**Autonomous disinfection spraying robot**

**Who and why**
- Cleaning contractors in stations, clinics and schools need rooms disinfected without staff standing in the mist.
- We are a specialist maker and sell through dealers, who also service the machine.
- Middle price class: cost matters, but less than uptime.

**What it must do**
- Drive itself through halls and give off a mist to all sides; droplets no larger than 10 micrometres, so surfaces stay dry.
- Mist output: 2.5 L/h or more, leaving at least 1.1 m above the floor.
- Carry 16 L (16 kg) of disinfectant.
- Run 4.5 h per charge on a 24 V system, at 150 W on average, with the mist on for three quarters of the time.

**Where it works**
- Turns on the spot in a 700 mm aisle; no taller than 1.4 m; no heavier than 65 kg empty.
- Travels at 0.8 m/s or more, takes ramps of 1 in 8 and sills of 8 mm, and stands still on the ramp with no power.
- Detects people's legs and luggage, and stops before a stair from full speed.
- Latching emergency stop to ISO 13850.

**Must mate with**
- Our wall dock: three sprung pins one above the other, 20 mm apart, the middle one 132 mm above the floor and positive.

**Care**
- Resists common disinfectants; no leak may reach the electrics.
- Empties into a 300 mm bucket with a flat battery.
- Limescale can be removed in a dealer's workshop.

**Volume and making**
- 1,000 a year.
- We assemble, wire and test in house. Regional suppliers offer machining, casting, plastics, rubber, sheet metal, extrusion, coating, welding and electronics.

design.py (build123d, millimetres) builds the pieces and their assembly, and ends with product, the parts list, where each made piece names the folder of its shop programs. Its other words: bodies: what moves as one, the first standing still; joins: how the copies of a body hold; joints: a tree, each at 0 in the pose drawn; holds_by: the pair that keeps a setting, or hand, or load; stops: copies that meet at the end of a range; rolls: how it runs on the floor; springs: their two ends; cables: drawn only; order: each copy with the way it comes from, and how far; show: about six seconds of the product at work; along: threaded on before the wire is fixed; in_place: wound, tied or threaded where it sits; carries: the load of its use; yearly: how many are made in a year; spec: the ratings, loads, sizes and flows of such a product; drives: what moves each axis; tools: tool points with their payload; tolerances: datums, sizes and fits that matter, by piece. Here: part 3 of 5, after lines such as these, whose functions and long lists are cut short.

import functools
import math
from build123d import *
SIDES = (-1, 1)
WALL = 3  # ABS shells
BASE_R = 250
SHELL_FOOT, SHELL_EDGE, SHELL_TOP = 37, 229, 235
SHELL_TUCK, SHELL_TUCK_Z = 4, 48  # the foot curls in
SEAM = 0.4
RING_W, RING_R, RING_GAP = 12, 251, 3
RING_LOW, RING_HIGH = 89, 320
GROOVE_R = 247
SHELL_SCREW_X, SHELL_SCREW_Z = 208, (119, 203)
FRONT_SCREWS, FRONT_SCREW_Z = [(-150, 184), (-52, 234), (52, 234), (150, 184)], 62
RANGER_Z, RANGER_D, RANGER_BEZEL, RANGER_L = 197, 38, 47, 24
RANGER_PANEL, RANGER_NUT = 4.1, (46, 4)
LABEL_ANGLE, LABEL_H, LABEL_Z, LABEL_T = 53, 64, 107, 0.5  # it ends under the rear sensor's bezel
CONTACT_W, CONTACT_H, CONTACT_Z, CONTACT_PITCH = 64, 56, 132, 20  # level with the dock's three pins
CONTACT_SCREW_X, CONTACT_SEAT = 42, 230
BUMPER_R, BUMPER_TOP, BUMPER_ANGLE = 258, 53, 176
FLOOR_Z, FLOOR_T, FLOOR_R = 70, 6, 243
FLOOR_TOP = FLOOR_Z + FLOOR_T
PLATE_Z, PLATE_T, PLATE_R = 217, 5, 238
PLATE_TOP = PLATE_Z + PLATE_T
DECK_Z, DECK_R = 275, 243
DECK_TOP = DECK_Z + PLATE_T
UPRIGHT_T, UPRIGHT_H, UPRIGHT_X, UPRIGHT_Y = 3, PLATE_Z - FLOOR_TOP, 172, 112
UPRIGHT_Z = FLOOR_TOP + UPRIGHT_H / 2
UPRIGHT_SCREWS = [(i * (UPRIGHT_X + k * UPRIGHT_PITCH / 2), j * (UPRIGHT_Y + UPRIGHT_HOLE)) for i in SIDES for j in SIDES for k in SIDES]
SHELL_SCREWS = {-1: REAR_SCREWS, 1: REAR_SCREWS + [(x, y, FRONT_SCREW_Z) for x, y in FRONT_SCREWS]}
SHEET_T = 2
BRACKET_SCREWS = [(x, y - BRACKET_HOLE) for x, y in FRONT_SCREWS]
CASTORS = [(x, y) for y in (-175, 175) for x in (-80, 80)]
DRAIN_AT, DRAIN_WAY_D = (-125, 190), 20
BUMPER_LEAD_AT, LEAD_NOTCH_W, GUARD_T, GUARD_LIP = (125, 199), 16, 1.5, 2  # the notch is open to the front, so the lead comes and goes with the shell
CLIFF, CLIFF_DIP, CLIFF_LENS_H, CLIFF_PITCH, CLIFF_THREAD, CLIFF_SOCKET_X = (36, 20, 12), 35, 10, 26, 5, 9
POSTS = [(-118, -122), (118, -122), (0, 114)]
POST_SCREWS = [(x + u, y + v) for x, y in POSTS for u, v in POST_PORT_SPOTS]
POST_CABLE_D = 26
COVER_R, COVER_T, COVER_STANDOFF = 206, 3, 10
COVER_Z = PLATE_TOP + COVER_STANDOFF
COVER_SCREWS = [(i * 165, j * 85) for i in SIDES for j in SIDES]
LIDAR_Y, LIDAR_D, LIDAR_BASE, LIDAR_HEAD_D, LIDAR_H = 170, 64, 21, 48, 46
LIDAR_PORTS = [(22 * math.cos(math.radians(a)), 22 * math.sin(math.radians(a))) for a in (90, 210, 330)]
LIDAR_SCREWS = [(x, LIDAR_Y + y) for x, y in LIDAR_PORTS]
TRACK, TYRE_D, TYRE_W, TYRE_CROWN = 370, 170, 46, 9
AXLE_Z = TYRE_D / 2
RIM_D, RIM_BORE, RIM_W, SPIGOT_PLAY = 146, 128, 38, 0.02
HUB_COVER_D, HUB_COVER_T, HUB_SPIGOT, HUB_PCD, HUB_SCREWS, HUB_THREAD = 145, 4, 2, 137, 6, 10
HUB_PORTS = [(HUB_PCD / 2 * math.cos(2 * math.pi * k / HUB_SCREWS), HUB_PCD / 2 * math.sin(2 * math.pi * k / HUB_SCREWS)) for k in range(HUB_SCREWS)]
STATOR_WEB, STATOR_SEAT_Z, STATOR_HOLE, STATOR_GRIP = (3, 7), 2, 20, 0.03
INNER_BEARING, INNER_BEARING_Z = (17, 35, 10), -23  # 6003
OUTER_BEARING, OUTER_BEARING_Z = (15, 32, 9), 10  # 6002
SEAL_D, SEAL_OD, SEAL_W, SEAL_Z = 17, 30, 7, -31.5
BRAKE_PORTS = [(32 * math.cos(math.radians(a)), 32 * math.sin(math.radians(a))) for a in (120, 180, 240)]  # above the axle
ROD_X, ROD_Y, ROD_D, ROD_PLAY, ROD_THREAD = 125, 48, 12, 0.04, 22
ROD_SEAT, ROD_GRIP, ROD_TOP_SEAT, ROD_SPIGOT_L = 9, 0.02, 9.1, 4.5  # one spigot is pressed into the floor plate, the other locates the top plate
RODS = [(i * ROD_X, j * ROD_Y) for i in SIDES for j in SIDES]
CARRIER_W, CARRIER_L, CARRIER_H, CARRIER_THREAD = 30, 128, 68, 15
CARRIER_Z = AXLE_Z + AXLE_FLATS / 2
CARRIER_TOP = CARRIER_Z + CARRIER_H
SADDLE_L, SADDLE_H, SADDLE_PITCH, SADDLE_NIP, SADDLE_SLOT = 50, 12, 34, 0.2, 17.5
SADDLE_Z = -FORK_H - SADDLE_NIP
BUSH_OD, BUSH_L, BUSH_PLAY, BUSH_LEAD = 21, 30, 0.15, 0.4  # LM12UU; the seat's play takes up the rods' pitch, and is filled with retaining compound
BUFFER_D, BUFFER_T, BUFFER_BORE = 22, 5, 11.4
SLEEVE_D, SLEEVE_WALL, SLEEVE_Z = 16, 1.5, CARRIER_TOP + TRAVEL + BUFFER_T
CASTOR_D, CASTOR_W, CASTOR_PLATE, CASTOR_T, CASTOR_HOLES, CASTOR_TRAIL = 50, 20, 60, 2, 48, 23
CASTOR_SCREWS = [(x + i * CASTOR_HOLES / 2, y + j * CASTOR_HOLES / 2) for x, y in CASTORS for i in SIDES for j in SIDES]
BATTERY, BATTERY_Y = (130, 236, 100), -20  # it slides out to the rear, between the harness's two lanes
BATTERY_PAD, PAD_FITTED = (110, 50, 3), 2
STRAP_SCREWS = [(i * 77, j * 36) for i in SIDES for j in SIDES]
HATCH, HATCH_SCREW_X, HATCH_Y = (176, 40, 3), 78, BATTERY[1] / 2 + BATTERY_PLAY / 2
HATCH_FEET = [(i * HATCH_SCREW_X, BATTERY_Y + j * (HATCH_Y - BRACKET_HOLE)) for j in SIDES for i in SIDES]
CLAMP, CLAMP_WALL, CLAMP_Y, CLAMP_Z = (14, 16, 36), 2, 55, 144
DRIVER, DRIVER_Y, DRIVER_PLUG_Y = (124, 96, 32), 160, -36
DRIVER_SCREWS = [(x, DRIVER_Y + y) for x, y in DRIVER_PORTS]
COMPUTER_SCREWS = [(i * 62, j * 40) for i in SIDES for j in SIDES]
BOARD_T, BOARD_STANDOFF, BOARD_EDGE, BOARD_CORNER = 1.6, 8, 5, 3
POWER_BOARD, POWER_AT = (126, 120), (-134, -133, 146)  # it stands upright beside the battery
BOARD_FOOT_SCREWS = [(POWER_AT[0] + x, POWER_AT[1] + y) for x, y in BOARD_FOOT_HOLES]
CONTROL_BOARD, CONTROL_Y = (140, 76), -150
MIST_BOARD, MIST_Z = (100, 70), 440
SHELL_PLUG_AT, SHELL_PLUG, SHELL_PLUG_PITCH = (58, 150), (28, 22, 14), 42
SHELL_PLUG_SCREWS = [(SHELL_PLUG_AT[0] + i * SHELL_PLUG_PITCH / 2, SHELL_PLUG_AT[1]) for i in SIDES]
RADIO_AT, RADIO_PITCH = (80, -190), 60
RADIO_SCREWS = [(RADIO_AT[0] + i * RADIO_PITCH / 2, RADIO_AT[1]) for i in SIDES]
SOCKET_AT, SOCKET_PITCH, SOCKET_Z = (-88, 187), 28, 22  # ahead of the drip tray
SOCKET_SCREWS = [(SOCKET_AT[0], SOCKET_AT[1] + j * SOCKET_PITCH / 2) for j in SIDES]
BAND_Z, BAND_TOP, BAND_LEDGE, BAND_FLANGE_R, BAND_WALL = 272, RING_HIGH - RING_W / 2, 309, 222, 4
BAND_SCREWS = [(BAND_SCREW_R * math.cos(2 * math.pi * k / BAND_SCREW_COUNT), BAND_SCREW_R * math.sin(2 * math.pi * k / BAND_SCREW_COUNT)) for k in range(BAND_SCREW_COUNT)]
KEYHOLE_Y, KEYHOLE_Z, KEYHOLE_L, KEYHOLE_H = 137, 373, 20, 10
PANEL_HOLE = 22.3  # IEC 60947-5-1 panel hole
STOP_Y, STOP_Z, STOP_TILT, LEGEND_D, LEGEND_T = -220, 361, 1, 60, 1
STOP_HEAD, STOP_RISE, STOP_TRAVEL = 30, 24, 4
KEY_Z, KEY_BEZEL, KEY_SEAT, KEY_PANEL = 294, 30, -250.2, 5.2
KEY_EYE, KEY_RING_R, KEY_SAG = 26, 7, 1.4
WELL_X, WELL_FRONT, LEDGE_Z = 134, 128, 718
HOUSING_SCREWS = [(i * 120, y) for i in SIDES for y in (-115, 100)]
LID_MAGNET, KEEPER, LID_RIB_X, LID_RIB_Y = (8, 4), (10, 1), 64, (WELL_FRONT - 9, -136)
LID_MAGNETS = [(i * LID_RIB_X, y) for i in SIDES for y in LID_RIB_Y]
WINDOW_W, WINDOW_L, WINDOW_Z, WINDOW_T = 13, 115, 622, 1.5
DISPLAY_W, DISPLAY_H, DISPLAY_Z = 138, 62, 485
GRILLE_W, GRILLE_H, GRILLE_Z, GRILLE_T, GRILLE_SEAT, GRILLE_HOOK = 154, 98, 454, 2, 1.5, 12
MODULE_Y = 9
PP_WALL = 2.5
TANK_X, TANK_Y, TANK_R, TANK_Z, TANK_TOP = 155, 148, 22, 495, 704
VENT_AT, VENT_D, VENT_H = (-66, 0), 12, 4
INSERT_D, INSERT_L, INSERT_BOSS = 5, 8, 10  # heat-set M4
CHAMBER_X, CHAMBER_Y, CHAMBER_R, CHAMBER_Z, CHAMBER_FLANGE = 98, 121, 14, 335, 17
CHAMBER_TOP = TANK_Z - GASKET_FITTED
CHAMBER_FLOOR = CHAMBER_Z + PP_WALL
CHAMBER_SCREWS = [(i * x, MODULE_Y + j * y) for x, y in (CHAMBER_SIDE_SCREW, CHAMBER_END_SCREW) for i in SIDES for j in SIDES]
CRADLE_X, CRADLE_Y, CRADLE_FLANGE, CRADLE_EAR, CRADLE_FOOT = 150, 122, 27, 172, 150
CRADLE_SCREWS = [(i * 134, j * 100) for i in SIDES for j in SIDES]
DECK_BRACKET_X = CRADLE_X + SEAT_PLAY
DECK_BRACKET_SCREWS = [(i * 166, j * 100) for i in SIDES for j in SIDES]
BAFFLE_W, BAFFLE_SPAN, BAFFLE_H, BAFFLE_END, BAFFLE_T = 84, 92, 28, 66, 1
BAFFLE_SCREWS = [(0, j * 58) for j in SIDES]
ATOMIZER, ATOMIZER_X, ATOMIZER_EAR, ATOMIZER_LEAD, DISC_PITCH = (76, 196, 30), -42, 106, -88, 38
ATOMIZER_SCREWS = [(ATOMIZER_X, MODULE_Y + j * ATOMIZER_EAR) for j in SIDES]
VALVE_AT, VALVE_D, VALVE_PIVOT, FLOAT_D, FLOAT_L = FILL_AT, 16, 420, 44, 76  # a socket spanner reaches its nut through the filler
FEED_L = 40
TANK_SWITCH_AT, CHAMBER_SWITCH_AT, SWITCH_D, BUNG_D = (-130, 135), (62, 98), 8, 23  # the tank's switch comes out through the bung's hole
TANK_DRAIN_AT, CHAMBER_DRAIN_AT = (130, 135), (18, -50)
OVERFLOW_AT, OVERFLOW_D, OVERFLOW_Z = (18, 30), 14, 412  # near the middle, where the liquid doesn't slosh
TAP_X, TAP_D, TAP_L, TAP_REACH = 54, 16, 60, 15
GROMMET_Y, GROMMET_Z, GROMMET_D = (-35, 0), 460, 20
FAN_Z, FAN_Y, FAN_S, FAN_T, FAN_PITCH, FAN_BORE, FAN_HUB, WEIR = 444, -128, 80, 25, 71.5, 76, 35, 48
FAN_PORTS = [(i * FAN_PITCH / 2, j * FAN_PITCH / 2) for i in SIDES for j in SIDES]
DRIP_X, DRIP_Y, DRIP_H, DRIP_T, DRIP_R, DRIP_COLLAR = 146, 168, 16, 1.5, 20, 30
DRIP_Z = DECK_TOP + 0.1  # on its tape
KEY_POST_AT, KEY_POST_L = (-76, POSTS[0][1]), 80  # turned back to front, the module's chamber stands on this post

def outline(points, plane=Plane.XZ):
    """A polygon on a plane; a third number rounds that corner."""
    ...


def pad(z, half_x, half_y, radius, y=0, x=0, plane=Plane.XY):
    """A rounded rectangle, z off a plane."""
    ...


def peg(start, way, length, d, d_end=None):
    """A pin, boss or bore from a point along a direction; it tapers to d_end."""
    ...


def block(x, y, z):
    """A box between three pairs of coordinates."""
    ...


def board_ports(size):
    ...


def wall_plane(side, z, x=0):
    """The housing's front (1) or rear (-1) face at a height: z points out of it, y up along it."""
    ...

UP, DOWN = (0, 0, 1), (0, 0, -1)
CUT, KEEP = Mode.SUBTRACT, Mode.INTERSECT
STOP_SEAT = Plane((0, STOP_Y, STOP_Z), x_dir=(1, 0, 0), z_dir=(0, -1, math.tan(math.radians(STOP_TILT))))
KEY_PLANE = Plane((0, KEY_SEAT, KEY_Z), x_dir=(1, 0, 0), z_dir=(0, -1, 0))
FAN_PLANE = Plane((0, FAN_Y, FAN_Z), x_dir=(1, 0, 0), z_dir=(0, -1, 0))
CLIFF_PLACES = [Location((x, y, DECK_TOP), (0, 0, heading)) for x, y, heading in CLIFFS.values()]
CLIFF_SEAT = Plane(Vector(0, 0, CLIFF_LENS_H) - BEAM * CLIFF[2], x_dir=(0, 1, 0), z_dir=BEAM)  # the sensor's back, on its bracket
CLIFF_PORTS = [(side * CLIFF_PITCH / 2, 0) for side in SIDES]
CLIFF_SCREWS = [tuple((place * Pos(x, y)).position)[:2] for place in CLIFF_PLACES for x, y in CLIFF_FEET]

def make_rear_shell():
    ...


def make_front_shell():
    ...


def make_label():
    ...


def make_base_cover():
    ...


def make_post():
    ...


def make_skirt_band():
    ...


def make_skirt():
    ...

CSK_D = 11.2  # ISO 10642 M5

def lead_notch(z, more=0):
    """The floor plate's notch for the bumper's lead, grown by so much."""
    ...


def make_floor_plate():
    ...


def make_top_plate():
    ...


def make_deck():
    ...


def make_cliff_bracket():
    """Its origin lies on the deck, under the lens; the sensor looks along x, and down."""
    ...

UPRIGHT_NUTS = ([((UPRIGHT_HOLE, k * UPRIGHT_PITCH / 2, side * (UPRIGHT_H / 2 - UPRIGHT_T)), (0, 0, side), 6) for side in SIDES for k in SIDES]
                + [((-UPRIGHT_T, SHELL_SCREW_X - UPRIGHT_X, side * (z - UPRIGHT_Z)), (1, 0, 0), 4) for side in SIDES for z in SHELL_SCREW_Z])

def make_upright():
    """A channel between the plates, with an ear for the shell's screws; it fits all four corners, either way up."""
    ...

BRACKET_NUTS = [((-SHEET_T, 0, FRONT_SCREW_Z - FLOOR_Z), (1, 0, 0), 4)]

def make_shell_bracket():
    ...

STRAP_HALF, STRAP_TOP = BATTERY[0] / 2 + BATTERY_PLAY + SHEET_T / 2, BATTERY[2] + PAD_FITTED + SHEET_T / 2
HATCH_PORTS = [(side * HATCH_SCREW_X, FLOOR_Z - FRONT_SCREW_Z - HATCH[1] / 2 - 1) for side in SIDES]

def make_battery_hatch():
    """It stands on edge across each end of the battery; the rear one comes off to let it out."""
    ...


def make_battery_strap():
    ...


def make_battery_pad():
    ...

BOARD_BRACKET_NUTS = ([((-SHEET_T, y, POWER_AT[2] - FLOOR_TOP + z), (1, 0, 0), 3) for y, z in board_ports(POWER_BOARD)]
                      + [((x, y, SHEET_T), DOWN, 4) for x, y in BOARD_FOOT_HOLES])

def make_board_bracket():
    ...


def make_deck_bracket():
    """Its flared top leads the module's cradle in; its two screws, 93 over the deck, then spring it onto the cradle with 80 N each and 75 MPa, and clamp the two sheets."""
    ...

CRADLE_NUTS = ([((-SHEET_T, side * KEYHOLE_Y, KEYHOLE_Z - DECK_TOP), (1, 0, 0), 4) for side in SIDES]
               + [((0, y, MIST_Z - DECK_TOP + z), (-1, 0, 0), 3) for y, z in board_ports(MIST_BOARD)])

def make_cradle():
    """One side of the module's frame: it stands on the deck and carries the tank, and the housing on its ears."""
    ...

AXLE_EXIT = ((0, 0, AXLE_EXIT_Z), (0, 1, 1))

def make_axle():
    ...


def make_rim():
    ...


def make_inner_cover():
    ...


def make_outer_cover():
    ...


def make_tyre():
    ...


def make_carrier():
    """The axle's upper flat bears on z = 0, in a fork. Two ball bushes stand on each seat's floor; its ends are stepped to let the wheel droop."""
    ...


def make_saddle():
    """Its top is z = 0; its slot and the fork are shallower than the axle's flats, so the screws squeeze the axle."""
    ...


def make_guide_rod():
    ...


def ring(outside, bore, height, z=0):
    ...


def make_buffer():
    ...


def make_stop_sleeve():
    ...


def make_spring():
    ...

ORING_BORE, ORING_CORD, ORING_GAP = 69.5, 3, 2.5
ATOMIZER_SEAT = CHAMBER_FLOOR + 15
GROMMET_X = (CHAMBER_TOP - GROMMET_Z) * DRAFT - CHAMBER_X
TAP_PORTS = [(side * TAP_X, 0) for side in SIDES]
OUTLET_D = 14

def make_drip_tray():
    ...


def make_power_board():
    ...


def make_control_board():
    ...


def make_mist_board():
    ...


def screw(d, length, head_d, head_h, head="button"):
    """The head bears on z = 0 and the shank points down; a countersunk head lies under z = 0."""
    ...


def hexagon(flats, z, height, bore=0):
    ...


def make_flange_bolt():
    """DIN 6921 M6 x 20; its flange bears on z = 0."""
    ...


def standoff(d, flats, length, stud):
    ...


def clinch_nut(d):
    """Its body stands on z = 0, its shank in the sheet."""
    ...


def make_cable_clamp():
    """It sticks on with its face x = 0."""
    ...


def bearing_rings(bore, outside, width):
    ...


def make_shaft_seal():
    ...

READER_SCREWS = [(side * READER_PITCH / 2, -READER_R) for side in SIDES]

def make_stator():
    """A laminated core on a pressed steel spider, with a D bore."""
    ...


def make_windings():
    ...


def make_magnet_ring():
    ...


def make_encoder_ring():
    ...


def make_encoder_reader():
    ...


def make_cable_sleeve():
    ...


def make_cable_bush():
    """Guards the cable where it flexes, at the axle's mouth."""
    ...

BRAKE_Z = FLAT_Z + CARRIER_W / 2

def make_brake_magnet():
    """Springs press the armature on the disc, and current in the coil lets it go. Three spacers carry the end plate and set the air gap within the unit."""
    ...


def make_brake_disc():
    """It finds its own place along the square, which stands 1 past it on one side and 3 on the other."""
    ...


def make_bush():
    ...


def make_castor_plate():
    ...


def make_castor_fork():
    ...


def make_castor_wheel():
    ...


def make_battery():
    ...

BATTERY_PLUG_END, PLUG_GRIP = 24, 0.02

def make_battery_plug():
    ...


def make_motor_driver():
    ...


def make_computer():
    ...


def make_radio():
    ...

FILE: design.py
def make_lidar_base():
    with BuildPart() as base:
        revolve(outline([(0, 0), (LIDAR_D / 2, 0), (LIDAR_D / 2, LIDAR_BASE, 3), (10.1, LIDAR_BASE), (10.1, LIDAR_BASE - 8), (0, LIDAR_BASE - 8)]), Axis.Z)
        add([peg((x, y, 0), UP, 8, 3) for x, y in LIDAR_PORTS], mode=CUT)
    return base.part


def make_lidar_head():
    with BuildPart() as head:
        revolve(outline([(0, LIDAR_BASE - 8), (10, LIDAR_BASE - 8), (10, LIDAR_BASE + 0.5), (LIDAR_HEAD_D / 2, LIDAR_BASE + 0.5), (LIDAR_HEAD_D / 2, LIDAR_H, 2), (0, LIDAR_H)]), Axis.Z)
        add([peg((x, 19, (LIDAR_BASE + LIDAR_H) / 2), (0, 1, 0), 8, d) for x, d in ((-8, 7), (7, 11))], mode=CUT)  # laser and lens
    return head.part


def make_ranger():
    """Its bezel lies on the shell, z = 0; z points out."""
    r, rim = RANGER_D / 2, RANGER_BEZEL / 2
    with BuildPart() as ranger:
        revolve(outline([(0, -RANGER_L), (r, -RANGER_L), (r, 0), (rim, 0), (rim, 2.5, 2), (r + 0.5, 2.5), (r + 0.5, 0.5), (0, 0.5)]), Axis.Z)
    return ranger.part


def make_ranger_nut():
    with BuildPart() as nut:
        add(ring(RANGER_NUT[0], RANGER_D, RANGER_NUT[1], -RANGER_NUT[1]))
        with PolarLocations(RANGER_NUT[0] / 2 + 0.5, 12, 15):
            Hole(1.5)
    return nut.part


def make_ranger_face():
    r = RANGER_D / 2
    with BuildPart() as face:
        revolve(outline([(0, 0.5), (r + 0.4, 0.5), (r + 0.4, 2), (r - 2, 2), (r - 3, 1.1), (8, 1.1), (7, 2), (5.5, 2), (5, 1.4), (0, 1.4)]), Axis.Z)
    return face.part


def make_cliff_sensor():
    """Its back lies on z = 0; the bus comes in and goes on by two sockets on its top."""
    with BuildPart() as sensor:
        extrude(pad(0, CLIFF[0] / 2, CLIFF[1] / 2, 2), CLIFF[2])
        add([peg((side * 3, 0, CLIFF[2]), DOWN, 0.5, 5) for side in SIDES], mode=CUT)
        add([peg((side * CLIFF_SOCKET_X, CLIFF[1] / 2, CLIFF[2] / 2), (0, 1, 0), 3, 7) for side in SIDES])
        add([peg((x, y, 0), UP, CLIFF_THREAD, 3) for x, y in CLIFF_PORTS], mode=CUT)
    return sensor.part


def make_edge_guard():
    """A length of channel, bent into the floor plate's notch."""
    with BuildPart() as guard:
        extrude(lead_notch(-GUARD_T, GUARD_LIP), FLOOR_T + 2 * GUARD_T)
        extrude(lead_notch(-GUARD_T, -GUARD_T), FLOOR_T + 2 * GUARD_T, mode=CUT)
        with BuildPart(mode=CUT):
            extrude(lead_notch(0, GUARD_LIP), FLOOR_T)
            extrude(lead_notch(0), FLOOR_T, mode=CUT)
        add(peg((0, 0, -GUARD_T), UP, FLOOR_T + 2 * GUARD_T, 2 * FLOOR_R - 5), mode=KEEP)
    return guard.part


def make_bumper():
    with BuildPart() as bumper:
        foot = SHELL_FOOT + 2
        section = [(BASE_R - SHELL_TUCK * (SHELL_TUCK_Z - foot) / (SHELL_TUCK_Z - SHELL_FOOT), foot), (BUMPER_R, foot, 6), (BUMPER_R, BUMPER_TOP, 6), (BASE_R, BUMPER_TOP), (BASE_R, SHELL_TUCK_Z, 20)]
        revolve(outline(section), Axis.Z, BUMPER_ANGLE)
    return bumper.part


RING_OPEN, STRIP_OPEN = math.degrees(RING_GAP / BASE_R), math.degrees(SEAM / BASE_R)  # the lower ring parts where the shells do


def light_strip(angle):
    half = RING_W / 2 - 0.2
    with BuildPart() as strip:
        revolve(outline([(GROOVE_R, -half), (RING_R, -half, 1), (RING_R, half, 1), (GROOVE_R, half)]), Axis.Z, angle)
    return strip.part


CONTACT_NOSE = 18


def make_contact_plate():
    """z points out of the robot from the seat on the shell's bosses."""
    strip = make_contact_strip()
    with BuildPart() as plate:
        extrude(pad(0, CONTACT_SCREW_X + 7, CONTACT_H / 2 + 3, 5), -4)
        extrude(pad(0, CONTACT_W / 2, CONTACT_H / 2, 5), CONTACT_NOSE)
        with GridLocations(2 * CONTACT_SCREW_X, 0, 2, 1):
            Hole(2.3)
        with GridLocations(0, CONTACT_PITCH, 1, 3):
            add(strip, mode=CUT)
    return plate.part


def make_contact_strip():
    with BuildPart() as strip:
        extrude(pad(CONTACT_NOSE - 1, CONTACT_W / 2 - 4, 5.5, 2), 2.5)
    return strip.part


def make_legend():
    return ring(LEGEND_D, PANEL_HOLE, LEGEND_T)


def make_stop_body():
    with BuildPart() as body:
        revolve(outline([(0, -14), (11, -14), (11, LEGEND_T), (14.5, LEGEND_T), (14.5, 8, 1), (9.1, 8), (9.1, 2), (0, 2)]), Axis.Z)
    return body.part


def make_stop_head():
    r = STOP_HEAD / 2
    with BuildPart() as head:
        revolve(outline([(0, 2 + STOP_TRAVEL), (9, 2 + STOP_TRAVEL), (9, STOP_RISE - 11), (r, STOP_RISE - 11, 1), (r, STOP_RISE, 6), (0, STOP_RISE)]), Axis.Z)
        with BuildSketch(Plane.XY.offset(STOP_RISE)):  # grip for twisting it free
            for angle in (0, 120, 240):
                SlotArc(CenterArc((0, 0), 6.5, angle, 75), 1.5)
        extrude(amount=-0.7, mode=CUT)
    return head.part

def make_stop_contacts():
    with BuildPart() as contacts:
        extrude(pad(-14, 14.5, 14.5, 2), -6)
        add([block((side * 0.15, side * 10), (-19, 19), (-20, -44)) for side in SIDES])
    return contacts.part


def make_panel_nut():
    with BuildPart() as nut:
        add(ring(27, 22, 4, -4))
        with PolarLocations(14, 12):
            Hole(1.2)
    return nut.part


def make_key_switch():
    r = KEY_BEZEL / 2
    with BuildPart() as switch:
        revolve(outline([(0, -36), (11, -36), (11, 0), (r, 0), (r, 3, 1.5), (r - 2.5, 3), (r - 2.5, 1), (6.6, 1), (6.6, -16), (0, -16)]), Axis.Z)
    return switch.part


def make_key_lamp():
    return ring(KEY_BEZEL - 5, 14, 2.2, 1)


def key_blank(eye):
    """A key along z with its eye at that height."""
    with BuildPart() as key:
        extrude(pad(-2.5, 10, 11, 7, y=eye - 6, plane=Plane.YZ), 5)
        add(block((-1, 1), (-3.5, 3.5), (eye - 33, eye - 15)))
        add(peg((-3, 0, eye), (1, 0, 0), 6, 5), mode=CUT)
    return key.part


def make_key():
    """The lock's barrel with the key in it."""
    with BuildPart() as key:
        add([key_blank(KEY_EYE), peg((0, 0, -16), UP, 19.5, 13)])
    return key.part


def make_spare_key():
    return key_blank(0)


def make_key_ring():
    with BuildPart() as wire:
        Torus(KEY_RING_R, 0.6)
    return wire.part


def make_display():
    with BuildPart() as display:
        extrude(pad(0, DISPLAY_W / 2, DISPLAY_H / 2, 3), -WINDOW_T)
        extrude(pad(-WINDOW_T, DISPLAY_W / 2 - 6, DISPLAY_H / 2 - 6, 3), -8)
    return display.part


def make_module_socket():
    with BuildPart() as socket:
        extrude(pad(0, SOCKET_PITCH / 2 + 5, 7, 3), 3)
        add([block((-8, 8), (-7, 7), (0, SOCKET_Z)), peg((0, -25, SOCKET_Z), (0, 1, 0), 41, 19)])
        add(peg((0, 16, SOCKET_Z), (0, -1, 0), 10, 14), mode=CUT)
        with GridLocations(SOCKET_PITCH, 0, 2, 1):
            Hole(2.25, 4)
    return socket.part


def make_module_plug():
    with BuildPart() as plug:
        add([peg((0, y, SOCKET_Z), (0, 1, 0), length, *d) for y, length, *d in ((6, 10, 14), (16, 12, 22), (28, 22, 18, 12))])
    return plug.part


def make_shell_socket():
    """Its foot lies on z = 0, and its mouth faces +y."""
    half_x, half_y, top = SHELL_PLUG[0] / 2, SHELL_PLUG[1] / 2, SHELL_PLUG[2] + 3
    with BuildPart() as socket:
        extrude(pad(0, SHELL_PLUG_PITCH / 2 + 5, 7, 3), 3)
        add(block((-half_x, half_x), (-half_y, half_y), (0, top)))
        add(block((1.5 - half_x, half_x - 1.5), (0, half_y), (4.5, top - 1.5)), mode=CUT)
        with GridLocations(SHELL_PLUG_PITCH, 0, 2, 1):
            Hole(2.25, 4)
    return socket.part


def make_shell_plug():
    half_x, half_y, top = SHELL_PLUG[0] / 2, SHELL_PLUG[1] / 2, SHELL_PLUG[2] + 3
    wall = 1.5 - PLUG_GRIP
    with BuildPart() as plug:
        add([block((wall - half_x, half_x - wall), (0, half_y), (3 + wall, top - wall)), block((-half_x, half_x), (half_y, 2 * half_y), (3, top))])
    return plug.part


# Bought parts: the mist maker

def make_fan_frame():
    """The outlet lies on z = 0."""
    with BuildPart() as frame:
        for z in (0, FAN_T - 4):
            extrude(pad(z, FAN_S / 2, FAN_S / 2, 3.5), 4)
        add(peg((0, 0, 0), UP, FAN_T, FAN_S - 0.4))
        add(peg((0, 0, 0), UP, FAN_T, FAN_BORE), mode=CUT)
        add([peg((0, 0, 0), UP, 3, FAN_HUB), peg((0, 0, 0), UP, 15, 8), block((-2, 2), (-39, 39), (0, 3)), block((-39, 39), (-2, 2), (0, 3))])
        with Locations(*FAN_PORTS):
            Hole(2.15)
    return frame.part


def make_fan_rotor():
    low, high, tip = 3.4, FAN_T - 0.5, FAN_BORE / 2 - 1
    with BuildPart() as blade:
        for r, lean in ((FAN_HUB / 2 - 2.5, 52), (tip + 2, 36)):
            with BuildSketch(Plane((r, 0, (low + high) / 2), (0, math.cos(math.radians(lean)), math.sin(math.radians(lean))), (1, 0, 0))):
                Rectangle(0.85 * (high - low) / math.sin(math.radians(lean)), 1.2)
        loft()
        add(peg((0, 0, low), UP, high - low, 2 * tip), mode=KEEP)
    with BuildPart() as rotor:
        add(peg((0, 0, low), UP, high - low, FAN_HUB))
        with PolarLocations(0, 7):
            add(blade.part)
        add(peg((0, 0, 0), UP, 15, 8.1), mode=CUT)
    return rotor.part


DISCS = [(i * DISC_PITCH / 2, (k - 2) * DISC_PITCH) for i in SIDES for k in range(5)]


def make_atomizer():
    seat = ATOMIZER_SEAT - CHAMBER_FLOOR
    with BuildPart() as atomizer:
        extrude(pad(0, ATOMIZER[0] / 2, ATOMIZER[1] / 2, 8), ATOMIZER[2])
        fillet(atomizer.edges().group_by(Axis.Z)[-1], 3)
        extrude(pad(seat, 8, ATOMIZER_EAR + 6, 5), 2)
        add([peg((0, side * ATOMIZER_EAR, 0), UP, 20, 4.6) for side in SIDES], mode=CUT)
        add([peg((x, y, ATOMIZER[2]), DOWN, 4, 27, 21) for x, y in DISCS], mode=CUT)
        add(peg((0, ATOMIZER_LEAD, ATOMIZER[2]), UP, 12, 11, 9))  # potted cable entry
    return atomizer.part


def disc(d, height):
    with BuildPart() as part:
        add(peg((0, 0, 0), UP, height, d))
    return part.part


WASHER_T, WASHER_FITTED, STEM_L = 2, 1.6, 12
VALVE_SEAT = 10  # the orifice lies this far above and behind the lever's pivot


def make_feed_valve():
    """Hangs from the tank's floor, z = 0, and is shut without current."""
    with BuildPart() as valve:
        add([peg((0, 0, STEM_L), DOWN, FEED_L, VALVE_D), peg((0, 0, -FEED_L), UP, FEED_L - WASHER_FITTED, 26)])
        add(block((-14, 14), (-46, -10), (-33, -7)))  # coil
        add([peg((0, 0, STEM_L), DOWN, FEED_L + STEM_L, 9), peg((0, 0, -FEED_L), UP, STEM_L + 2, VALVE_D)], mode=CUT)
    return valve.part


def make_float_valve():
    """Hangs from the feed valve's outlet, z = 0."""
    pivot = VALVE_PIVOT - TANK_Z + FEED_L
    seat = pivot + VALVE_SEAT
    with BuildPart() as valve:
        revolve(outline([(4.5, STEM_L), (VALVE_D / 2, STEM_L), (VALVE_D / 2, -WASHER_FITTED), (13, -WASHER_FITTED), (13, -5), (9, -5), (9, seat + 4), (3.5, seat), (2, seat), (4.5, seat + 8)]), Axis.Z)
        for side in SIDES:
            add(block((side * 5.2, side * 8), (0, VALVE_SEAT + 5), (pivot - 5, seat + 14)))
        add(peg((-8, VALVE_SEAT, pivot), (1, 0, 0), 16, 3))
    return valve.part


def make_float():
    """The lever about its pivot, with the float that lifts its pad against the orifice."""
    with BuildPart() as lever:
        add(peg((0, -45, -14), (0, -1, 0), FLOAT_L, FLOAT_D))
        fillet(lever.edges().filter_by(GeomType.CIRCLE), 16)
        extrude(outline([(4.5, -4.5, 3), (4.5, 4.5, 3), (-5, 4.5), (-5, VALVE_SEAT), (-15, VALVE_SEAT), (-15, 4.5), (-50, -9), (-50, -17), (-12, -4.5)], Plane.YZ), 5, both=True)
        add(peg((-6, 0, 0), (1, 0, 0), 12, 3.2), mode=CUT)
    return lever.part


def level_switch(*floats):
    """Stands on a floor's wet side, z = 0, with a float at each of these heights."""
    top = floats[-1] + 21
    bulges = [corner for z in floats for corner in ((3.5, z), (9.5, z, 2), (9.5, z + 16, 2), (3.5, z + 16))]
    with BuildPart() as switch:
        revolve(outline([(0, -STEM_L), (SWITCH_D / 2, -STEM_L), (SWITCH_D / 2, WASHER_FITTED), (7, WASHER_FITTED), (7, 5), (3.5, 5), *bulges, (3.5, top), (6, top), (6, top + 1), (0, top + 1)]), Axis.Z)
    return switch.part


TAIL_L, PUMP_OUTLET = 32, (0, 30, -22)


def make_drain_flange():
    """Lies flat on a floor's wet side, z = 0."""
    with BuildPart() as flange:
        add([peg((0, 0, -STEM_L), UP, STEM_L + 2, VALVE_D), peg((0, 0, WASHER_FITTED), UP, 1.5, 24)])
        add(hexagon(8, -STEM_L, 2 * STEM_L), mode=CUT)
    return flange.part


def make_hose_tail():
    """Screws onto a drain flange from under the floor, z = 0."""
    with BuildPart() as tail:
        add([hexagon(22, -14, 14), peg((0, 0, -14), DOWN, TAIL_L - 14, 9, 8)])
        add([peg((0, 0, 0), DOWN, STEM_L, VALVE_D), peg((0, 0, 0), DOWN, TAIL_L, 6)], mode=CUT)
    return tail.part


def make_drain_pump():
    """Screws onto a drain flange from under the floor, z = 0."""
    with BuildPart() as pump:
        add([peg((0, 0, 0), DOWN, 32, 26), peg(PUMP_OUTLET, (0, -1, 0), PUMP_OUTLET[1], 8)])
        add(block((-46, -10), (-14, 14), (-33, -7)))  # coil
        add([peg((0, 0, 0), DOWN, STEM_L, VALVE_D), peg((0, 0, 0), DOWN, 15, 9), peg(PUMP_OUTLET, (0, -1, 0), PUMP_OUTLET[1], 5)], mode=CUT)
    return pump.part


def make_drain_tap():
    """It lies along y, about z = 0."""
    with BuildPart() as tap:
        add([peg((0, -TAP_L / 4, 0), (0, 1, 0), TAP_L / 2, TAP_D), peg((0, -TAP_L / 2, 0), (0, 1, 0), TAP_L, 8)])
        add([peg((0, 9, 0), UP, 12, 7), block((-10, 10), (6, 12), (11, 14))])
        add([peg((0, side * TAP_L / 2, 0), (0, -side, 0), TAP_L / 4, 6) for side in SIDES], mode=CUT)
    return tap.part


def make_tap_clip():
    """Its foot lies on z = 0, and its jaws reach past the tap's middle."""
    with BuildPart() as clip:
        add([block((-7, 7), (-5, 5), (0, TAP_REACH - 4)), peg((0, -5, TAP_REACH), (0, 1, 0), 10, TAP_D + 3)])
        add([peg((0, -5, TAP_REACH), (0, 1, 0), 10, TAP_D), block((0.8 - TAP_D / 2, TAP_D / 2 - 0.8), (-5, 5), (TAP_REACH, 2 * TAP_REACH))], mode=CUT)
        add([peg((0, 0, 0), UP, 3, 4.5), peg((0, 0, 3), UP, TAP_REACH, 8.6)], mode=CUT)
    return clip.part


def make_duckbill():
    """Pushed into the overflow from under the floor, z = 0: it lets liquid out, and keeps the mist in."""
    with BuildPart() as duckbill:
        add([peg((0, 0, 0), UP, 8, OVERFLOW_D + 0.4), peg((0, 0, 0), DOWN, 2, OVERFLOW_D + 5)])
        with BuildPart():
            add(peg((0, 0, -2), DOWN, 16, OVERFLOW_D))
            extrude(outline([(-8, -2), (-0.8, -18), (0.8, -18), (8, -2)]), OVERFLOW_D, both=True, mode=KEEP)
        add(peg((0, 0, 8), DOWN, 12, OVERFLOW_D - 3), mode=CUT)
    return duckbill.part


def make_tank_vent():
    """Its head lies on z = 0. The membrane in it passes air both ways, and no liquid."""
    r, neck = VENT_D / 2 + 0.1, VENT_H + PP_WALL
    barb = [(r - 2, -neck - 2.5), (r - 0.6, -neck - 2.5), (r + 0.7, -neck - 0.4), (r + 0.7, -neck), (r, -neck)]
    with BuildPart() as vent:
        revolve(outline([*barb, (r, 0), (r + 2, 0), (r + 2, 2, 0.5), (r - 2, 2), (r - 2, 1), (0, 1), (0, 0.7), (r - 2, 0.7)]), Axis.Z)
    return vent.part


def grommet(hole, wall, bore, lip):
    r = hole / 2
    with BuildPart() as part:
        revolve(outline([(bore / 2, -2), (r + lip, -2, 1), (r + lip, 0), (r, 0), (r, wall), (r + lip, wall), (r + lip, wall + 2, 1), (bore / 2, wall + 2)]), Axis.Z)
    return part.part


def make_tray_outlet():
    with BuildPart() as outlet:
        revolve(outline([(4, -22), (4.8, -22), (5.6, -17), (5, -17), (5, -8), (OUTLET_D / 2 - 0.05, -6), (OUTLET_D / 2 - 0.05, 0), (11, 0), (11, 1), (4, 1)]), Axis.Z)
    return outlet.part


def make_mast_seal():
    with BuildPart() as seal:
        Torus((ORING_BORE + ORING_CORD) / 2, ORING_CORD / 2)
    return seal.part


# Where the copies stand

def driven(at, way):
    """A screw's place: its head bears at a point, and it points along a direction."""
    return Plane(at, z_dir=-Vector(way)).location


def sunk(spots, z, way):
    return [driven((x, y, z), way) for x, y in spots]


def flanks(place):
    """A place on the right, and the same turned half round on the left; the left comes first."""
    return [Rot(0, 0, 90 - 90 * side) * place for side in SIDES]


def within(frames, places):
    return [frame * place for frame in frames for place in places]


def clinched(frames, nuts, d):
    """The clinch nuts of one thread, in each copy of a piece."""
    return within(frames, [driven(at, way) for at, way, size in nuts if size == d])


HERE = Location()
UPRIGHTS = [Plane((i * UPRIGHT_X, j * UPRIGHT_Y, UPRIGHT_Z), x_dir=(0, j, 0), z_dir=(0, 0, -i * j)).location for i in SIDES for j in SIDES]
SHELL_BRACKETS = [Location((x, y, FLOOR_Z), (0, 0, 90)) for x, y in FRONT_SCREWS]
HATCH_BRACKETS = [Plane((i * HATCH_SCREW_X, BATTERY_Y + j * HATCH_Y, FLOOR_TOP), x_dir=(0, j, 0), z_dir=DOWN).location for j in SIDES for i in SIDES]
HATCHES = [Plane((0, BATTERY_Y + j * HATCH_Y, FLOOR_TOP + HATCH[1] / 2 + 1), x_dir=(-j, 0, 0), z_dir=(0, j, 0)).location for j in SIDES]
CRADLES = flanks(Pos(CRADLE_X, 0, DECK_TOP))
WHEELS = flanks(Location((TRACK / 2, 0, AXLE_Z), (0, 90, 0)))
CARRIERS = flanks(Pos(ROD_X, 0, CARRIER_Z))
RANGERS = [*flanks(Location((BASE_R, 0, RANGER_Z), (0, 90, 0))), *[Rot(0, 0, turn) * Location((BASE_R, 0, RANGER_Z), (0, 90, 0)) for turn in (90, -90)]]  # left, right, front, rear
CASTOR_PLACES = [Location((x, y, FLOOR_Z), (0, 0, 90)) for x, y in CASTORS]
SLEEVES = within(WHEELS, [Plane(AXLE_EXIT[0], z_dir=AXLE_EXIT[1]).location])
BATTERY_PLACE = Pos(0, BATTERY_Y, FLOOR_TOP)
DRIVER_PLACE = Pos(0, DRIVER_Y, FLOOR_TOP)
COMPUTER_PLACE = Location((0, 0, PLATE_Z), (0, 180, 0))
BOARD_BRACKET_PLACE = Pos(*POWER_AT[:2], FLOOR_TOP)
POWER_PLACE = Plane(POWER_AT, x_dir=(0, 1, 0), z_dir=(1, 0, 0)).offset(BOARD_STANDOFF).location
CONTROL_PLACE = Location((0, CONTROL_Y, PLATE_Z - BOARD_STANDOFF), (0, 180, 0))
MIST_PLACE = Plane((SHEET_T + BOARD_STANDOFF - CRADLE_X, 0, MIST_Z), x_dir=(0, 1, 0), z_dir=(1, 0, 0)).location
BOARDS = [(POWER_PLACE, POWER_BOARD), (CONTROL_PLACE, CONTROL_BOARD), (MIST_PLACE, MIST_BOARD)]
CONVERTER_PLACE = Plane((CRADLE_X - SHEET_T, 0, MIST_Z), x_dir=(0, 1, 0), z_dir=(-1, 0, 0)).location
LIDAR_PLACE = Pos(0, LIDAR_Y, PLATE_TOP)
CONTACT_PLACE = Plane((0, CONTACT_SEAT, CONTACT_Z), x_dir=(-1, 0, 0), z_dir=(0, 1, 0)).location
SOCKET_PLACE = Location((*SOCKET_AT, DECK_TOP), (0, 0, -90))
SHELL_PLUG_PLACE = Location((*SHELL_PLUG_AT, PLATE_Z), (0, 180, 0))
GRILLE_PLACE = wall_plane(-1, GRILLE_Z).offset(-GRILLE_SEAT).location
DISPLAY_PLACE = wall_plane(1, DISPLAY_Z).location
ATOMIZER_PLACE = Pos(ATOMIZER_X, MODULE_Y, CHAMBER_FLOOR)
FEED_PLACE = Location((*VALVE_AT, TANK_Z), (0, 0, 180))
VALVE_PLACE = FEED_PLACE * Pos(0, 0, -FEED_L)
TAIL_PLACE, PUMP_PLACE = Pos(*TANK_DRAIN_AT, TANK_Z), Pos(*CHAMBER_DRAIN_AT, CHAMBER_Z)
TAP_CLIPS = [FAN_PLANE.location * Pos(x, z) for x, z in TAP_PORTS]
TANK_SWITCH_PLACE, CHAMBER_SWITCH_PLACE = Pos(*TANK_SWITCH_AT, TANK_Z + PP_WALL), Pos(*CHAMBER_SWITCH_AT, CHAMBER_FLOOR)
FLOAT_PIVOT = (VALVE_AT[0], VALVE_AT[1] - VALVE_SEAT, VALVE_PIVOT)
KEY_RING_AT = Vector(0, KEY_SEAT - KEY_EYE, KEY_Z - KEY_SAG - KEY_RING_R)
NUT_H, SWITCH_NUT_H, CASE_FLANGE = 6, 4, 3

PLACES = {
    "Castor screw, thread lock": sunk(CASTOR_SCREWS, FLOOR_Z - CASTOR_T, UP),
    "Upright": UPRIGHTS,
    "Frame nut": clinched(UPRIGHTS, UPRIGHT_NUTS, 6),
    "Shell nut": [driven((i * SHELL_SCREW_X, j * (UPRIGHT_Y - UPRIGHT_T), z), (0, j, 0)) for i in SIDES for j in SIDES for z in SHELL_SCREW_Z],
    "Bracket nut": clinched(SHELL_BRACKETS + HATCH_BRACKETS, BRACKET_NUTS, 4) + clinched([BOARD_BRACKET_PLACE], BOARD_BRACKET_NUTS, 4),
    "Cradle nut": clinched(CRADLES, CRADLE_NUTS, 4),
    "Board nut": clinched(CRADLES, CRADLE_NUTS, 3) + clinched([BOARD_BRACKET_PLACE], BOARD_BRACKET_NUTS, 3),
    "Floor screw, thread lock": sunk(UPRIGHT_SCREWS, FLOOR_Z, UP),
    "Top plate screw, thread lock": sunk(UPRIGHT_SCREWS, PLATE_TOP, DOWN),
    "Rod bolt, thread lock": sunk(RODS, FLOOR_Z, UP) + sunk(RODS, PLATE_TOP, DOWN),
    "Shell bracket": SHELL_BRACKETS + HATCH_BRACKETS,
    "Bracket screw": sunk(BRACKET_SCREWS, FLOOR_Z - SHEET_T, UP) + sunk(HATCH_FEET, FLOOR_TOP + SHEET_T, DOWN),
    "Hub screw, thread lock": within(WHEELS, [place for side in SIDES for place in sunk(HUB_PORTS, side * (RIM_W / 2 + HUB_COVER_T), (0, 0, -side))]),
    "Reader screw, thread lock": within(WHEELS, sunk(READER_SCREWS, STATOR_WEB[0], UP)),
    "Saddle screw, thread lock": within(CARRIERS, sunk([(0, side * SADDLE_PITCH / 2) for side in SIDES], SADDLE_Z - SADDLE_H, UP)),
    "Brake screw, thread lock": within(WHEELS, sunk(BRAKE_PORTS, BRAKE_Z - CARRIER_W, UP)),
    "Bush": within(CARRIERS, [Pos(0, side * ROD_Y, CARRIER_H - k * BUSH_L) for k in (2, 1) for side in SIDES]),
    "Guide rod": [Pos(x, y, FLOOR_TOP - ROD_SPIGOT_L) for x, y in RODS],
    "Buffer": [Pos(x, y, z) for z in (FLOOR_TOP, SLEEVE_Z - BUFFER_T) for x, y in RODS],
    "Stop sleeve": [Pos(x, y, SLEEVE_Z) for x, y in RODS],
    "Spring": [Pos(x, y, CARRIER_TOP) for x, y in RODS],
    "Strap screw, thread lock": sunk(STRAP_SCREWS, FLOOR_TOP + SHEET_T, DOWN),
    "Board bracket screw, thread lock": sunk(BOARD_FOOT_SCREWS, FLOOR_Z, UP),
    "Hatch screw, thread lock": within(HATCHES, sunk(HATCH_PORTS, HATCH[2], DOWN)),
    "Cable clamp": within(flanks(HERE), [Pos(STRAP_HALF + SHEET_T / 2, side * CLAMP_Y, CLAMP_Z) for side in SIDES]),
    "Driver screw, thread lock": sunk(DRIVER_SCREWS, FLOOR_TOP + CASE_FLANGE, DOWN),
    "Computer screw": sunk(COMPUTER_SCREWS, PLATE_Z - CASE_FLANGE, UP),
    "Board standoff": [place * Pos(x, y, -BOARD_STANDOFF) for place, size in BOARDS for x, y in board_ports(size)],
    "Board screw": [place * Pos(x, y, BOARD_T) for place, size in BOARDS for x, y in board_ports(size)],
    "Post": [Pos(x, y, PLATE_TOP) for x, y in POSTS],
    "Post screw, thread lock": sunk(POST_SCREWS, PLATE_Z, UP) + sunk(POST_SCREWS, DECK_TOP, DOWN),
    "Cliff bracket": CLIFF_PLACES,
    "Cliff bracket screw, thread lock": sunk(CLIFF_SCREWS, DECK_TOP + SHEET_T, DOWN),
    "Cliff sensor": within(CLIFF_PLACES, [CLIFF_SEAT.location]),
    "Cliff sensor screw": within(CLIFF_PLACES, within([CLIFF_SEAT.location], sunk(CLIFF_PORTS, -SHEET_T, UP))),
    "Post grommet": [Pos(x, y, PLATE_Z) for x, y in POSTS] + [Pos(x, y, DECK_Z) for x, y in POSTS[:2]],
    "Lidar screw": sunk(LIDAR_SCREWS, PLATE_Z, UP),
    "Cover standoff": [Pos(x, y, PLATE_TOP) for x, y in COVER_SCREWS],
    "Cover screw": sunk(COVER_SCREWS, COVER_Z + COVER_T, DOWN),
    "Rear shell screw": [driven((x, -y - WALL, z), (0, 1, 0)) for x, y, z in SHELL_SCREWS[-1]],
    "Front shell screw": [driven((x, y + WALL, z), (0, -1, 0)) for x, y, z in SHELL_SCREWS[1]],
    "Charging strip": [CONTACT_PLACE * Pos(0, k * CONTACT_PITCH, 0) for k in (-1, 0, 1)],
    "Contact screw": within([CONTACT_PLACE], sunk([(side * CONTACT_SCREW_X, 0) for side in SIDES], -4, UP)),
    "Sensor nut": [place * Pos(0, 0, -RANGER_PANEL) for place in RANGERS],
    "LED rear strip": [Location((0, 0, RING_LOW), (0, 0, start)) for start in (STRIP_OPEN / 2 - 180, RING_OPEN / 2 - 90)],
    "Band screw": sunk(BAND_SCREWS, BAND_Z, UP),
    "Deck bracket": flanks(Pos(DECK_BRACKET_X, 0, DECK_TOP)),
    "Deck bracket screw": sunk(DECK_BRACKET_SCREWS, DECK_TOP + SHEET_T, DOWN),
    "Socket screw": sunk(SOCKET_SCREWS, DECK_TOP + CASE_FLANGE, DOWN) + sunk(SHELL_PLUG_SCREWS, PLATE_Z - CASE_FLANGE, UP),
    "Radio screw": sunk(RADIO_SCREWS, DECK_TOP + 2, DOWN),
    "Panel nut": [STOP_SEAT.offset(-WALL).location, KEY_PLANE.offset(-KEY_PANEL).location],
    "Module screw": within(flanks(HERE), [driven((DECK_BRACKET_X + SHEET_T, side * KEYHOLE_Y, KEYHOLE_Z), (-1, 0, 0)) for side in SIDES]),
    "Cradle screw": sunk(CRADLE_SCREWS, TANK_Z - SHEET_T, UP),
    "Chamber screw": sunk(CHAMBER_SCREWS, CHAMBER_TOP - PP_WALL, UP),
    "Chamber insert": sunk(CHAMBER_SCREWS, TANK_Z, UP),
    "Converter screw": within([CONVERTER_PLACE], sunk(board_ports(MIST_BOARD), CASE_FLANGE, DOWN)),
    "Baffle screw": sunk(BAFFLE_SCREWS, TANK_Z - BAFFLE_T, UP),
    "Housing screw": sunk(HOUSING_SCREWS, LEDGE_Z, DOWN),
    "Atomizer screw": sunk(ATOMIZER_SCREWS, ATOMIZER_SEAT + 2, DOWN),
    "Piezo disc": [ATOMIZER_PLACE * Pos(x, y, ATOMIZER[2] - 4) for x, y in DISCS],
    "Fan screw": within([FAN_PLANE.location], sunk(FAN_PORTS, FAN_T, DOWN)),
    "Drain flange": [place * Pos(0, 0, PP_WALL) for place in (TAIL_PLACE, PUMP_PLACE)],
    "Valve washer": [place * Pos(0, 0, z) for place, z in ((FEED_PLACE, -WASHER_T), (VALVE_PLACE, -WASHER_T), (TAIL_PLACE, PP_WALL), (PUMP_PLACE, PP_WALL))],
    "Switch nut": [TANK_SWITCH_PLACE * Pos(0, 0, -PP_WALL - WASHER_FITTED - SWITCH_NUT_H), CHAMBER_SWITCH_PLACE * Pos(0, 0, -PP_WALL - SWITCH_NUT_H)],
    "Grommet": [Location((GROMMET_X, y, GROMMET_Z), (0, 90, 0)) for y in GROMMET_Y],
    "Tap clip": TAP_CLIPS,
    "Clip screw": [place * Pos(0, 0, 3) for place in TAP_CLIPS],
    "Drain tap": [place * Pos(0, 0, TAP_REACH) for place in TAP_CLIPS],
    "Lid magnet": [Pos(x, y, LEDGE_Z) for x, y in LID_MAGNETS],
    "Keeper": [Pos(x, y, LEDGE_Z - KEEPER[1]) for x, y in LID_MAGNETS],
}

if __name__ == "__main__":
    m6x8, m6x16, m6x25 = screw(6, 8, 10.5, 3.3), screw(6, 16, 10.5, 3.3), screw(6, 25, 10, 6, "cap")
    m5x8, m5x16 = screw(5, 8, 9.5, 2.75), screw(5, 16, CSK_D, 3.1, "sunk")
    m4x8, m4x10, m4x12, m4x35 = (screw(4, length, 7.6, 2.2) for length in (8, 10, 12, 35))
    flange_bolt, insert = make_flange_bolt(), ring(INSERT_D, 4, INSERT_L, -INSERT_L)
    m3x6, m3x10 = screw(3, 6, 5.6, 2.4, "pan"), screw(3, 10, 5.6, 2.4, "pan")
    tapping_16, tapping_38 = screw(4.2, 16, 8, 3.5, "tapping"), screw(4.2, 38, 8, 3.5, "tapping")
    clinch_m3, clinch_m4, clinch_m6, cable_clamp = clinch_nut(3), clinch_nut(4), clinch_nut(6), make_cable_clamp()
    board_standoff, cover_standoff = standoff(3, 5.5, BOARD_STANDOFF, 6), standoff(4, 7, COVER_STANDOFF, 8)
    large_race, large_ring = bearing_rings(*INNER_BEARING)
    small_race, small_ring = bearing_rings(*OUTER_BEARING)
    upright, shell_bracket, post, deck_bracket, cradle = make_upright(), make_shell_bracket(), make_post(), make_deck_bracket(), make_cradle()
    castor_plate, castor_fork, castor_wheel = make_castor_plate(), make_castor_fork(), make_castor_wheel()
    axle, rim, inner_cover, outer_cover, tyre, shaft_seal = make_axle(), make_rim(), make_inner_cover(), make_outer_cover(), make_tyre(), make_shaft_seal()
    stator, windings, magnet_ring, encoder_ring, encoder_reader = make_stator(), make_windings(), make_magnet_ring(), make_encoder_ring(), make_encoder_reader()
    carrier, saddle, bush, guide_rod, buffer, spring = make_carrier(), make_saddle(), make_bush(), make_guide_rod(), make_buffer(), make_spring()
    brake_magnet, brake_disc, stop_sleeve, battery_hatch = make_brake_magnet(), make_brake_disc(), make_stop_sleeve(), make_battery_hatch()
    cliff_sensor, cliff_bracket = make_cliff_sensor(), make_cliff_bracket()

    ranger, ranger_face, ranger_nut, contact_strip, panel_nut = make_ranger(), make_ranger_face(), make_ranger_nut(), make_contact_strip(), make_panel_nut()
    rear_strip = light_strip(90 - (RING_OPEN + STRIP_OPEN) / 2)
    post_grommet = grommet(POST_CABLE_D, PLATE_T, 22.5, 1.5)
    cable_sleeve, cable_bush, piezo_disc, chamber_grommet = make_cable_sleeve(), make_cable_bush(), disc(20, 1.3), grommet(GROMMET_D, PP_WALL, 6, 3)
    drain_flange, drain_tap, tap_clip = make_drain_flange(), make_drain_tap(), make_tap_clip()
    lid_magnet, keeper = disc(*LID_MAGNET), disc(*KEEPER)
    valve_washer, switch_washer = ring(24, VALVE_D, WASHER_T), ring(14, SWITCH_D, WASHER_T)
    valve_nut, switch_nut = hexagon(22, 0, NUT_H, VALVE_D), hexagon(13, 0, SWITCH_NUT_H, SWITCH_D)

    assembly = Compound(children=[
        Pos(0, 0, FLOOR_Z) * make_floor_plate(),  # Floor plate-1
        *[place * castor_plate for place in CASTOR_PLACES],  # Castor plate
        *[place * castor_fork for place in CASTOR_PLACES],  # Castor fork
        *[place * castor_wheel for place in CASTOR_PLACES],  # Castor wheel
        *[place * m6x8 for place in PLACES["Castor screw, thread lock"]],  # Castor screw, thread lock
        *[place * upright for place in PLACES["Upright"]],  # Upright
        *[place * clinch_m6 for place in PLACES["Frame nut"]],  # Frame nut
        *[place * clinch_m4 for place in PLACES["Shell nut"]],  # Shell nut
        *[place * m6x16 for place in PLACES["Floor screw, thread lock"]],  # Floor screw, thread lock
        *[place * shell_bracket for place in PLACES["Shell bracket"]],  # Shell bracket
        *[place * clinch_m4 for place in PLACES["Bracket nut"]],  # Bracket nut
        *[place * m4x8 for place in PLACES["Bracket screw"]],  # Bracket screw
        *[place * axle for place in WHEELS],  # Axle
        *[place * cable_sleeve for place in SLEEVES],  # Cable sleeve
        *[place * cable_bush for place in WHEELS],  # Cable bush
        *[place * stator for place in WHEELS],  # Motor stator
        *[place * windings for place in WHEELS],  # Motor windings
        *[place * magnet_ring for place in WHEELS],  # Motor rotor
        *[place * encoder_reader for place in WHEELS],  # Encoder reader
        *[place * m3x10 for place in PLACES["Reader screw, thread lock"]],  # Reader screw, thread lock
        *[place * encoder_ring for place in WHEELS],  # Encoder ring
        *[place * Pos(0, 0, INNER_BEARING_Z) * large_race for place in WHEELS],  # Inboard bearing inner ring
        *[place * Pos(0, 0, INNER_BEARING_Z) * large_ring for place in WHEELS],  # Inboard bearing outer ring
        *[place * Pos(0, 0, OUTER_BEARING_Z) * small_race for place in WHEELS],  # Outboard bearing inner ring
        *[place * Pos(0, 0, OUTER_BEARING_Z) * small_ring for place in WHEELS],  # Outboard bearing outer ring
        *[place * Pos(0, 0, SEAL_Z) * shaft_seal for place in WHEELS],  # Shaft seal
        *[place * rim for place in WHEELS],  # Rim
        *[place * inner_cover for place in WHEELS],  # Inner hub cover
        *[place * outer_cover for place in WHEELS],  # Outer hub cover
        *[place * m4x12 for place in PLACES["Hub screw, thread lock"]],  # Hub screw, thread lock
        *[place * tyre for place in WHEELS],  # Tyre
        *[place * carrier for place in CARRIERS],  # Carrier
        *[place * Pos(0, 0, SADDLE_Z) * saddle for place in CARRIERS],  # Saddle
        *[place * m6x25 for place in PLACES["Saddle screw, thread lock"]],  # Saddle screw, thread lock
        *[place * brake_magnet for place in WHEELS],  # Brake magnet
        *[place * m4x35 for place in PLACES["Brake screw, thread lock"]],  # Brake screw, thread lock
        *[place * brake_disc for place in WHEELS],  # Brake disc
        *[place * bush for place in PLACES["Bush"]],  # Bush
        *[place * guide_rod for place in PLACES["Guide rod"]],  # Guide rod
        *[place * flange_bolt for place in PLACES["Rod bolt, thread lock"]],  # Rod bolt, thread lock
        *[place * stop_sleeve for place in PLACES["Stop sleeve"]],  # Stop sleeve
        *[place * buffer for place in PLACES["Buffer"]],  # Buffer
        *[place * spring for place in PLACES["Spring"]],  # Spring
        *[place * battery_hatch for place in HATCHES],  # Battery hatch
        *[place * m4x10 for place in PLACES["Hatch screw, thread lock"]],  # Hatch screw, thread lock
        BATTERY_PLACE * make_battery(),  # Battery-1
        BATTERY_PLACE * make_battery_plug(),  # Battery plug-1
        Pos(0, 0, FLOOR_TOP) * make_battery_strap(),  # Battery strap-1
        *[place * cable_clamp for place in PLACES["Cable clamp"]],  # Cable clamp
        Pos(0, 0, FLOOR_TOP + BATTERY[2] + PAD_FITTED - BATTERY_PAD[2]) * make_battery_pad(),  # Battery pad-1
        *[place * m5x8 for place in PLACES["Strap screw, thread lock"]],  # Strap screw, thread lock
        DRIVER_PLACE * make_motor_driver(),  # Motor driver-1
        *[place * m4x8 for place in PLACES["Driver screw, thread lock"]],  # Driver screw, thread lock
        BOARD_BRACKET_PLACE * make_board_bracket(),  # Board bracket-1
        *[place * m4x12 for place in PLACES["Board bracket screw, thread lock"]],  # Board bracket screw, thread lock
        POWER_PLACE * make_power_board(),  # Power board-1
        CONTROL_PLACE * make_control_board(),  # Control board-1
        MIST_PLACE * make_mist_board(),  # Mist board-1
        *[place * board_standoff for place in PLACES["Board standoff"]],  # Board standoff
        *[place * m3x6 for place in PLACES["Board screw"]],  # Board screw
        Pos(0, 0, PLATE_Z) * make_top_plate(),  # Top plate-1
        *[place * m6x16 for place in PLACES["Top plate screw, thread lock"]],  # Top plate screw, thread lock
        COMPUTER_PLACE * make_computer(),  # Computer-1
        *[place * m4x8 for place in PLACES["Computer screw"]],  # Computer screw
        *[place * post for place in PLACES["Post"]],  # Post
        *[place * m5x16 for place in PLACES["Post screw, thread lock"]],  # Post screw, thread lock
        Pos(*DRAIN_AT, FLOOR_Z) * grommet(DRAIN_WAY_D, FLOOR_T, 13, 1.5),  # Floor grommet-1
        Pos(0, 0, FLOOR_Z) * make_edge_guard(),  # Edge guard-1
        *[place * post_grommet for place in PLACES["Post grommet"]],  # Post grommet
        LIDAR_PLACE * make_lidar_base(),  # Lidar base-1
        LIDAR_PLACE * make_lidar_head(),  # Lidar head-1
        *[place * m3x10 for place in PLACES["Lidar screw"]],  # Lidar screw
        *[place * cover_standoff for place in PLACES["Cover standoff"]],  # Cover standoff
        Pos(0, 0, COVER_Z) * make_base_cover(),  # Base cover-1
        *[place * m4x8 for place in PLACES["Cover screw"]],  # Cover screw
        HERE * make_rear_shell(),  # Rear shell-1
        *[place * m4x10 for place in PLACES["Rear shell screw"]],  # Rear shell screw
        Location((0, 0, LABEL_Z), (0, 0, -90 - LABEL_ANGLE / 2)) * make_label(),  # Rating plate-1
        HERE * make_front_shell(),  # Front shell-1
        *[place * m4x10 for place in PLACES["Front shell screw"]],  # Front shell screw
        *[place * ranger for place in RANGERS],  # Ultrasonic sensor
        *[place * ranger_face for place in RANGERS],  # Sensor face
        *[place * ranger_nut for place in PLACES["Sensor nut"]],  # Sensor nut
        CONTACT_PLACE * make_contact_plate(),  # Charging block-1
        *[place * contact_strip for place in PLACES["Charging strip"]],  # Charging strip
        *[place * tapping_16 for place in PLACES["Contact screw"]],  # Contact screw
        Rot(0, 0, 90 - BUMPER_ANGLE / 2) * make_bumper(),  # Bumper-1
        Location((0, 0, RING_LOW), (0, 0, STRIP_OPEN / 2)) * light_strip(180 - STRIP_OPEN),  # LED front strip-1
        *[place * rear_strip for place in PLACES["LED rear strip"]],  # LED rear strip
        Location((0, 0, RING_HIGH), (0, 0, RING_OPEN / 2 - 90)) * light_strip(360 - RING_OPEN),  # LED light ring-1
        Pos(0, 0, DECK_Z) * make_deck(),  # Deck-1
        *[place * cliff_bracket for place in CLIFF_PLACES],  # Cliff bracket
        *[place * m4x8 for place in PLACES["Cliff bracket screw, thread lock"]],  # Cliff bracket screw, thread lock
        *[place * cliff_sensor for place in PLACES["Cliff sensor"]],  # Cliff sensor
        *[place * m3x6 for place in PLACES["Cliff sensor screw"]],  # Cliff sensor screw
        HERE * make_skirt_band(),  # Skirt band-1
        *[place * m4x8 for place in PLACES["Band screw"]],  # Band screw
        HERE * make_skirt(),  # Skirt-1
        STOP_SEAT.location * make_legend(),  # Legend disc-1
        STOP_SEAT.location * make_stop_body(),  # Emergency stop body-1
        STOP_SEAT.location * make_stop_head(),  # Emergency stop button-1
        STOP_SEAT.location * make_stop_contacts(),  # Emergency stop contacts-1
        KEY_PLANE.location * make_key_switch(),  # Key switch-1
        KEY_PLANE.location * make_key_lamp(),  # Key switch lamp-1
        KEY_PLANE.location * make_key(),  # Key-1
        Location(KEY_RING_AT, (90, 0, 0)) * make_key_ring(),  # Key ring-1
        Pos(KEY_RING_AT - Vector(0, 0, KEY_RING_R + KEY_SAG)) * make_spare_key(),  # Spare key-1
        *[place * panel_nut for place in PLACES["Panel nut"]],  # Panel nut
        Pos(*RADIO_AT, DECK_TOP) * make_radio(),  # Radio module-1
        *[place * m3x6 for place in PLACES["Radio screw"]],  # Radio screw
        SOCKET_PLACE * make_module_socket(),  # Module socket-1
        SOCKET_PLACE * make_module_plug(),  # Module plug-1
        SHELL_PLUG_PLACE * make_shell_socket(),  # Shell socket-1
        SHELL_PLUG_PLACE * make_shell_plug(),  # Shell plug-1
        *[place * m4x8 for place in PLACES["Socket screw"]],  # Socket screw
        *[place * deck_bracket for place in PLACES["Deck bracket"]],  # Deck bracket
        *[place * m5x8 for place in PLACES["Deck bracket screw"]],  # Deck bracket screw
        Pos(0, 0, DRIP_Z) * make_drip_tray(),  # Drip tray-1
        Pos(*POSTS[2], DRIP_Z + DRIP_T) * make_tray_outlet(),  # Tray outlet-1
        Pos(*KEY_POST_AT, DECK_TOP) * standoff(6, 10, KEY_POST_L, 8),  # Key post-1
        *[place * cradle for place in CRADLES],  # Cradle
        *[place * clinch_m4 for place in PLACES["Cradle nut"]],  # Cradle nut
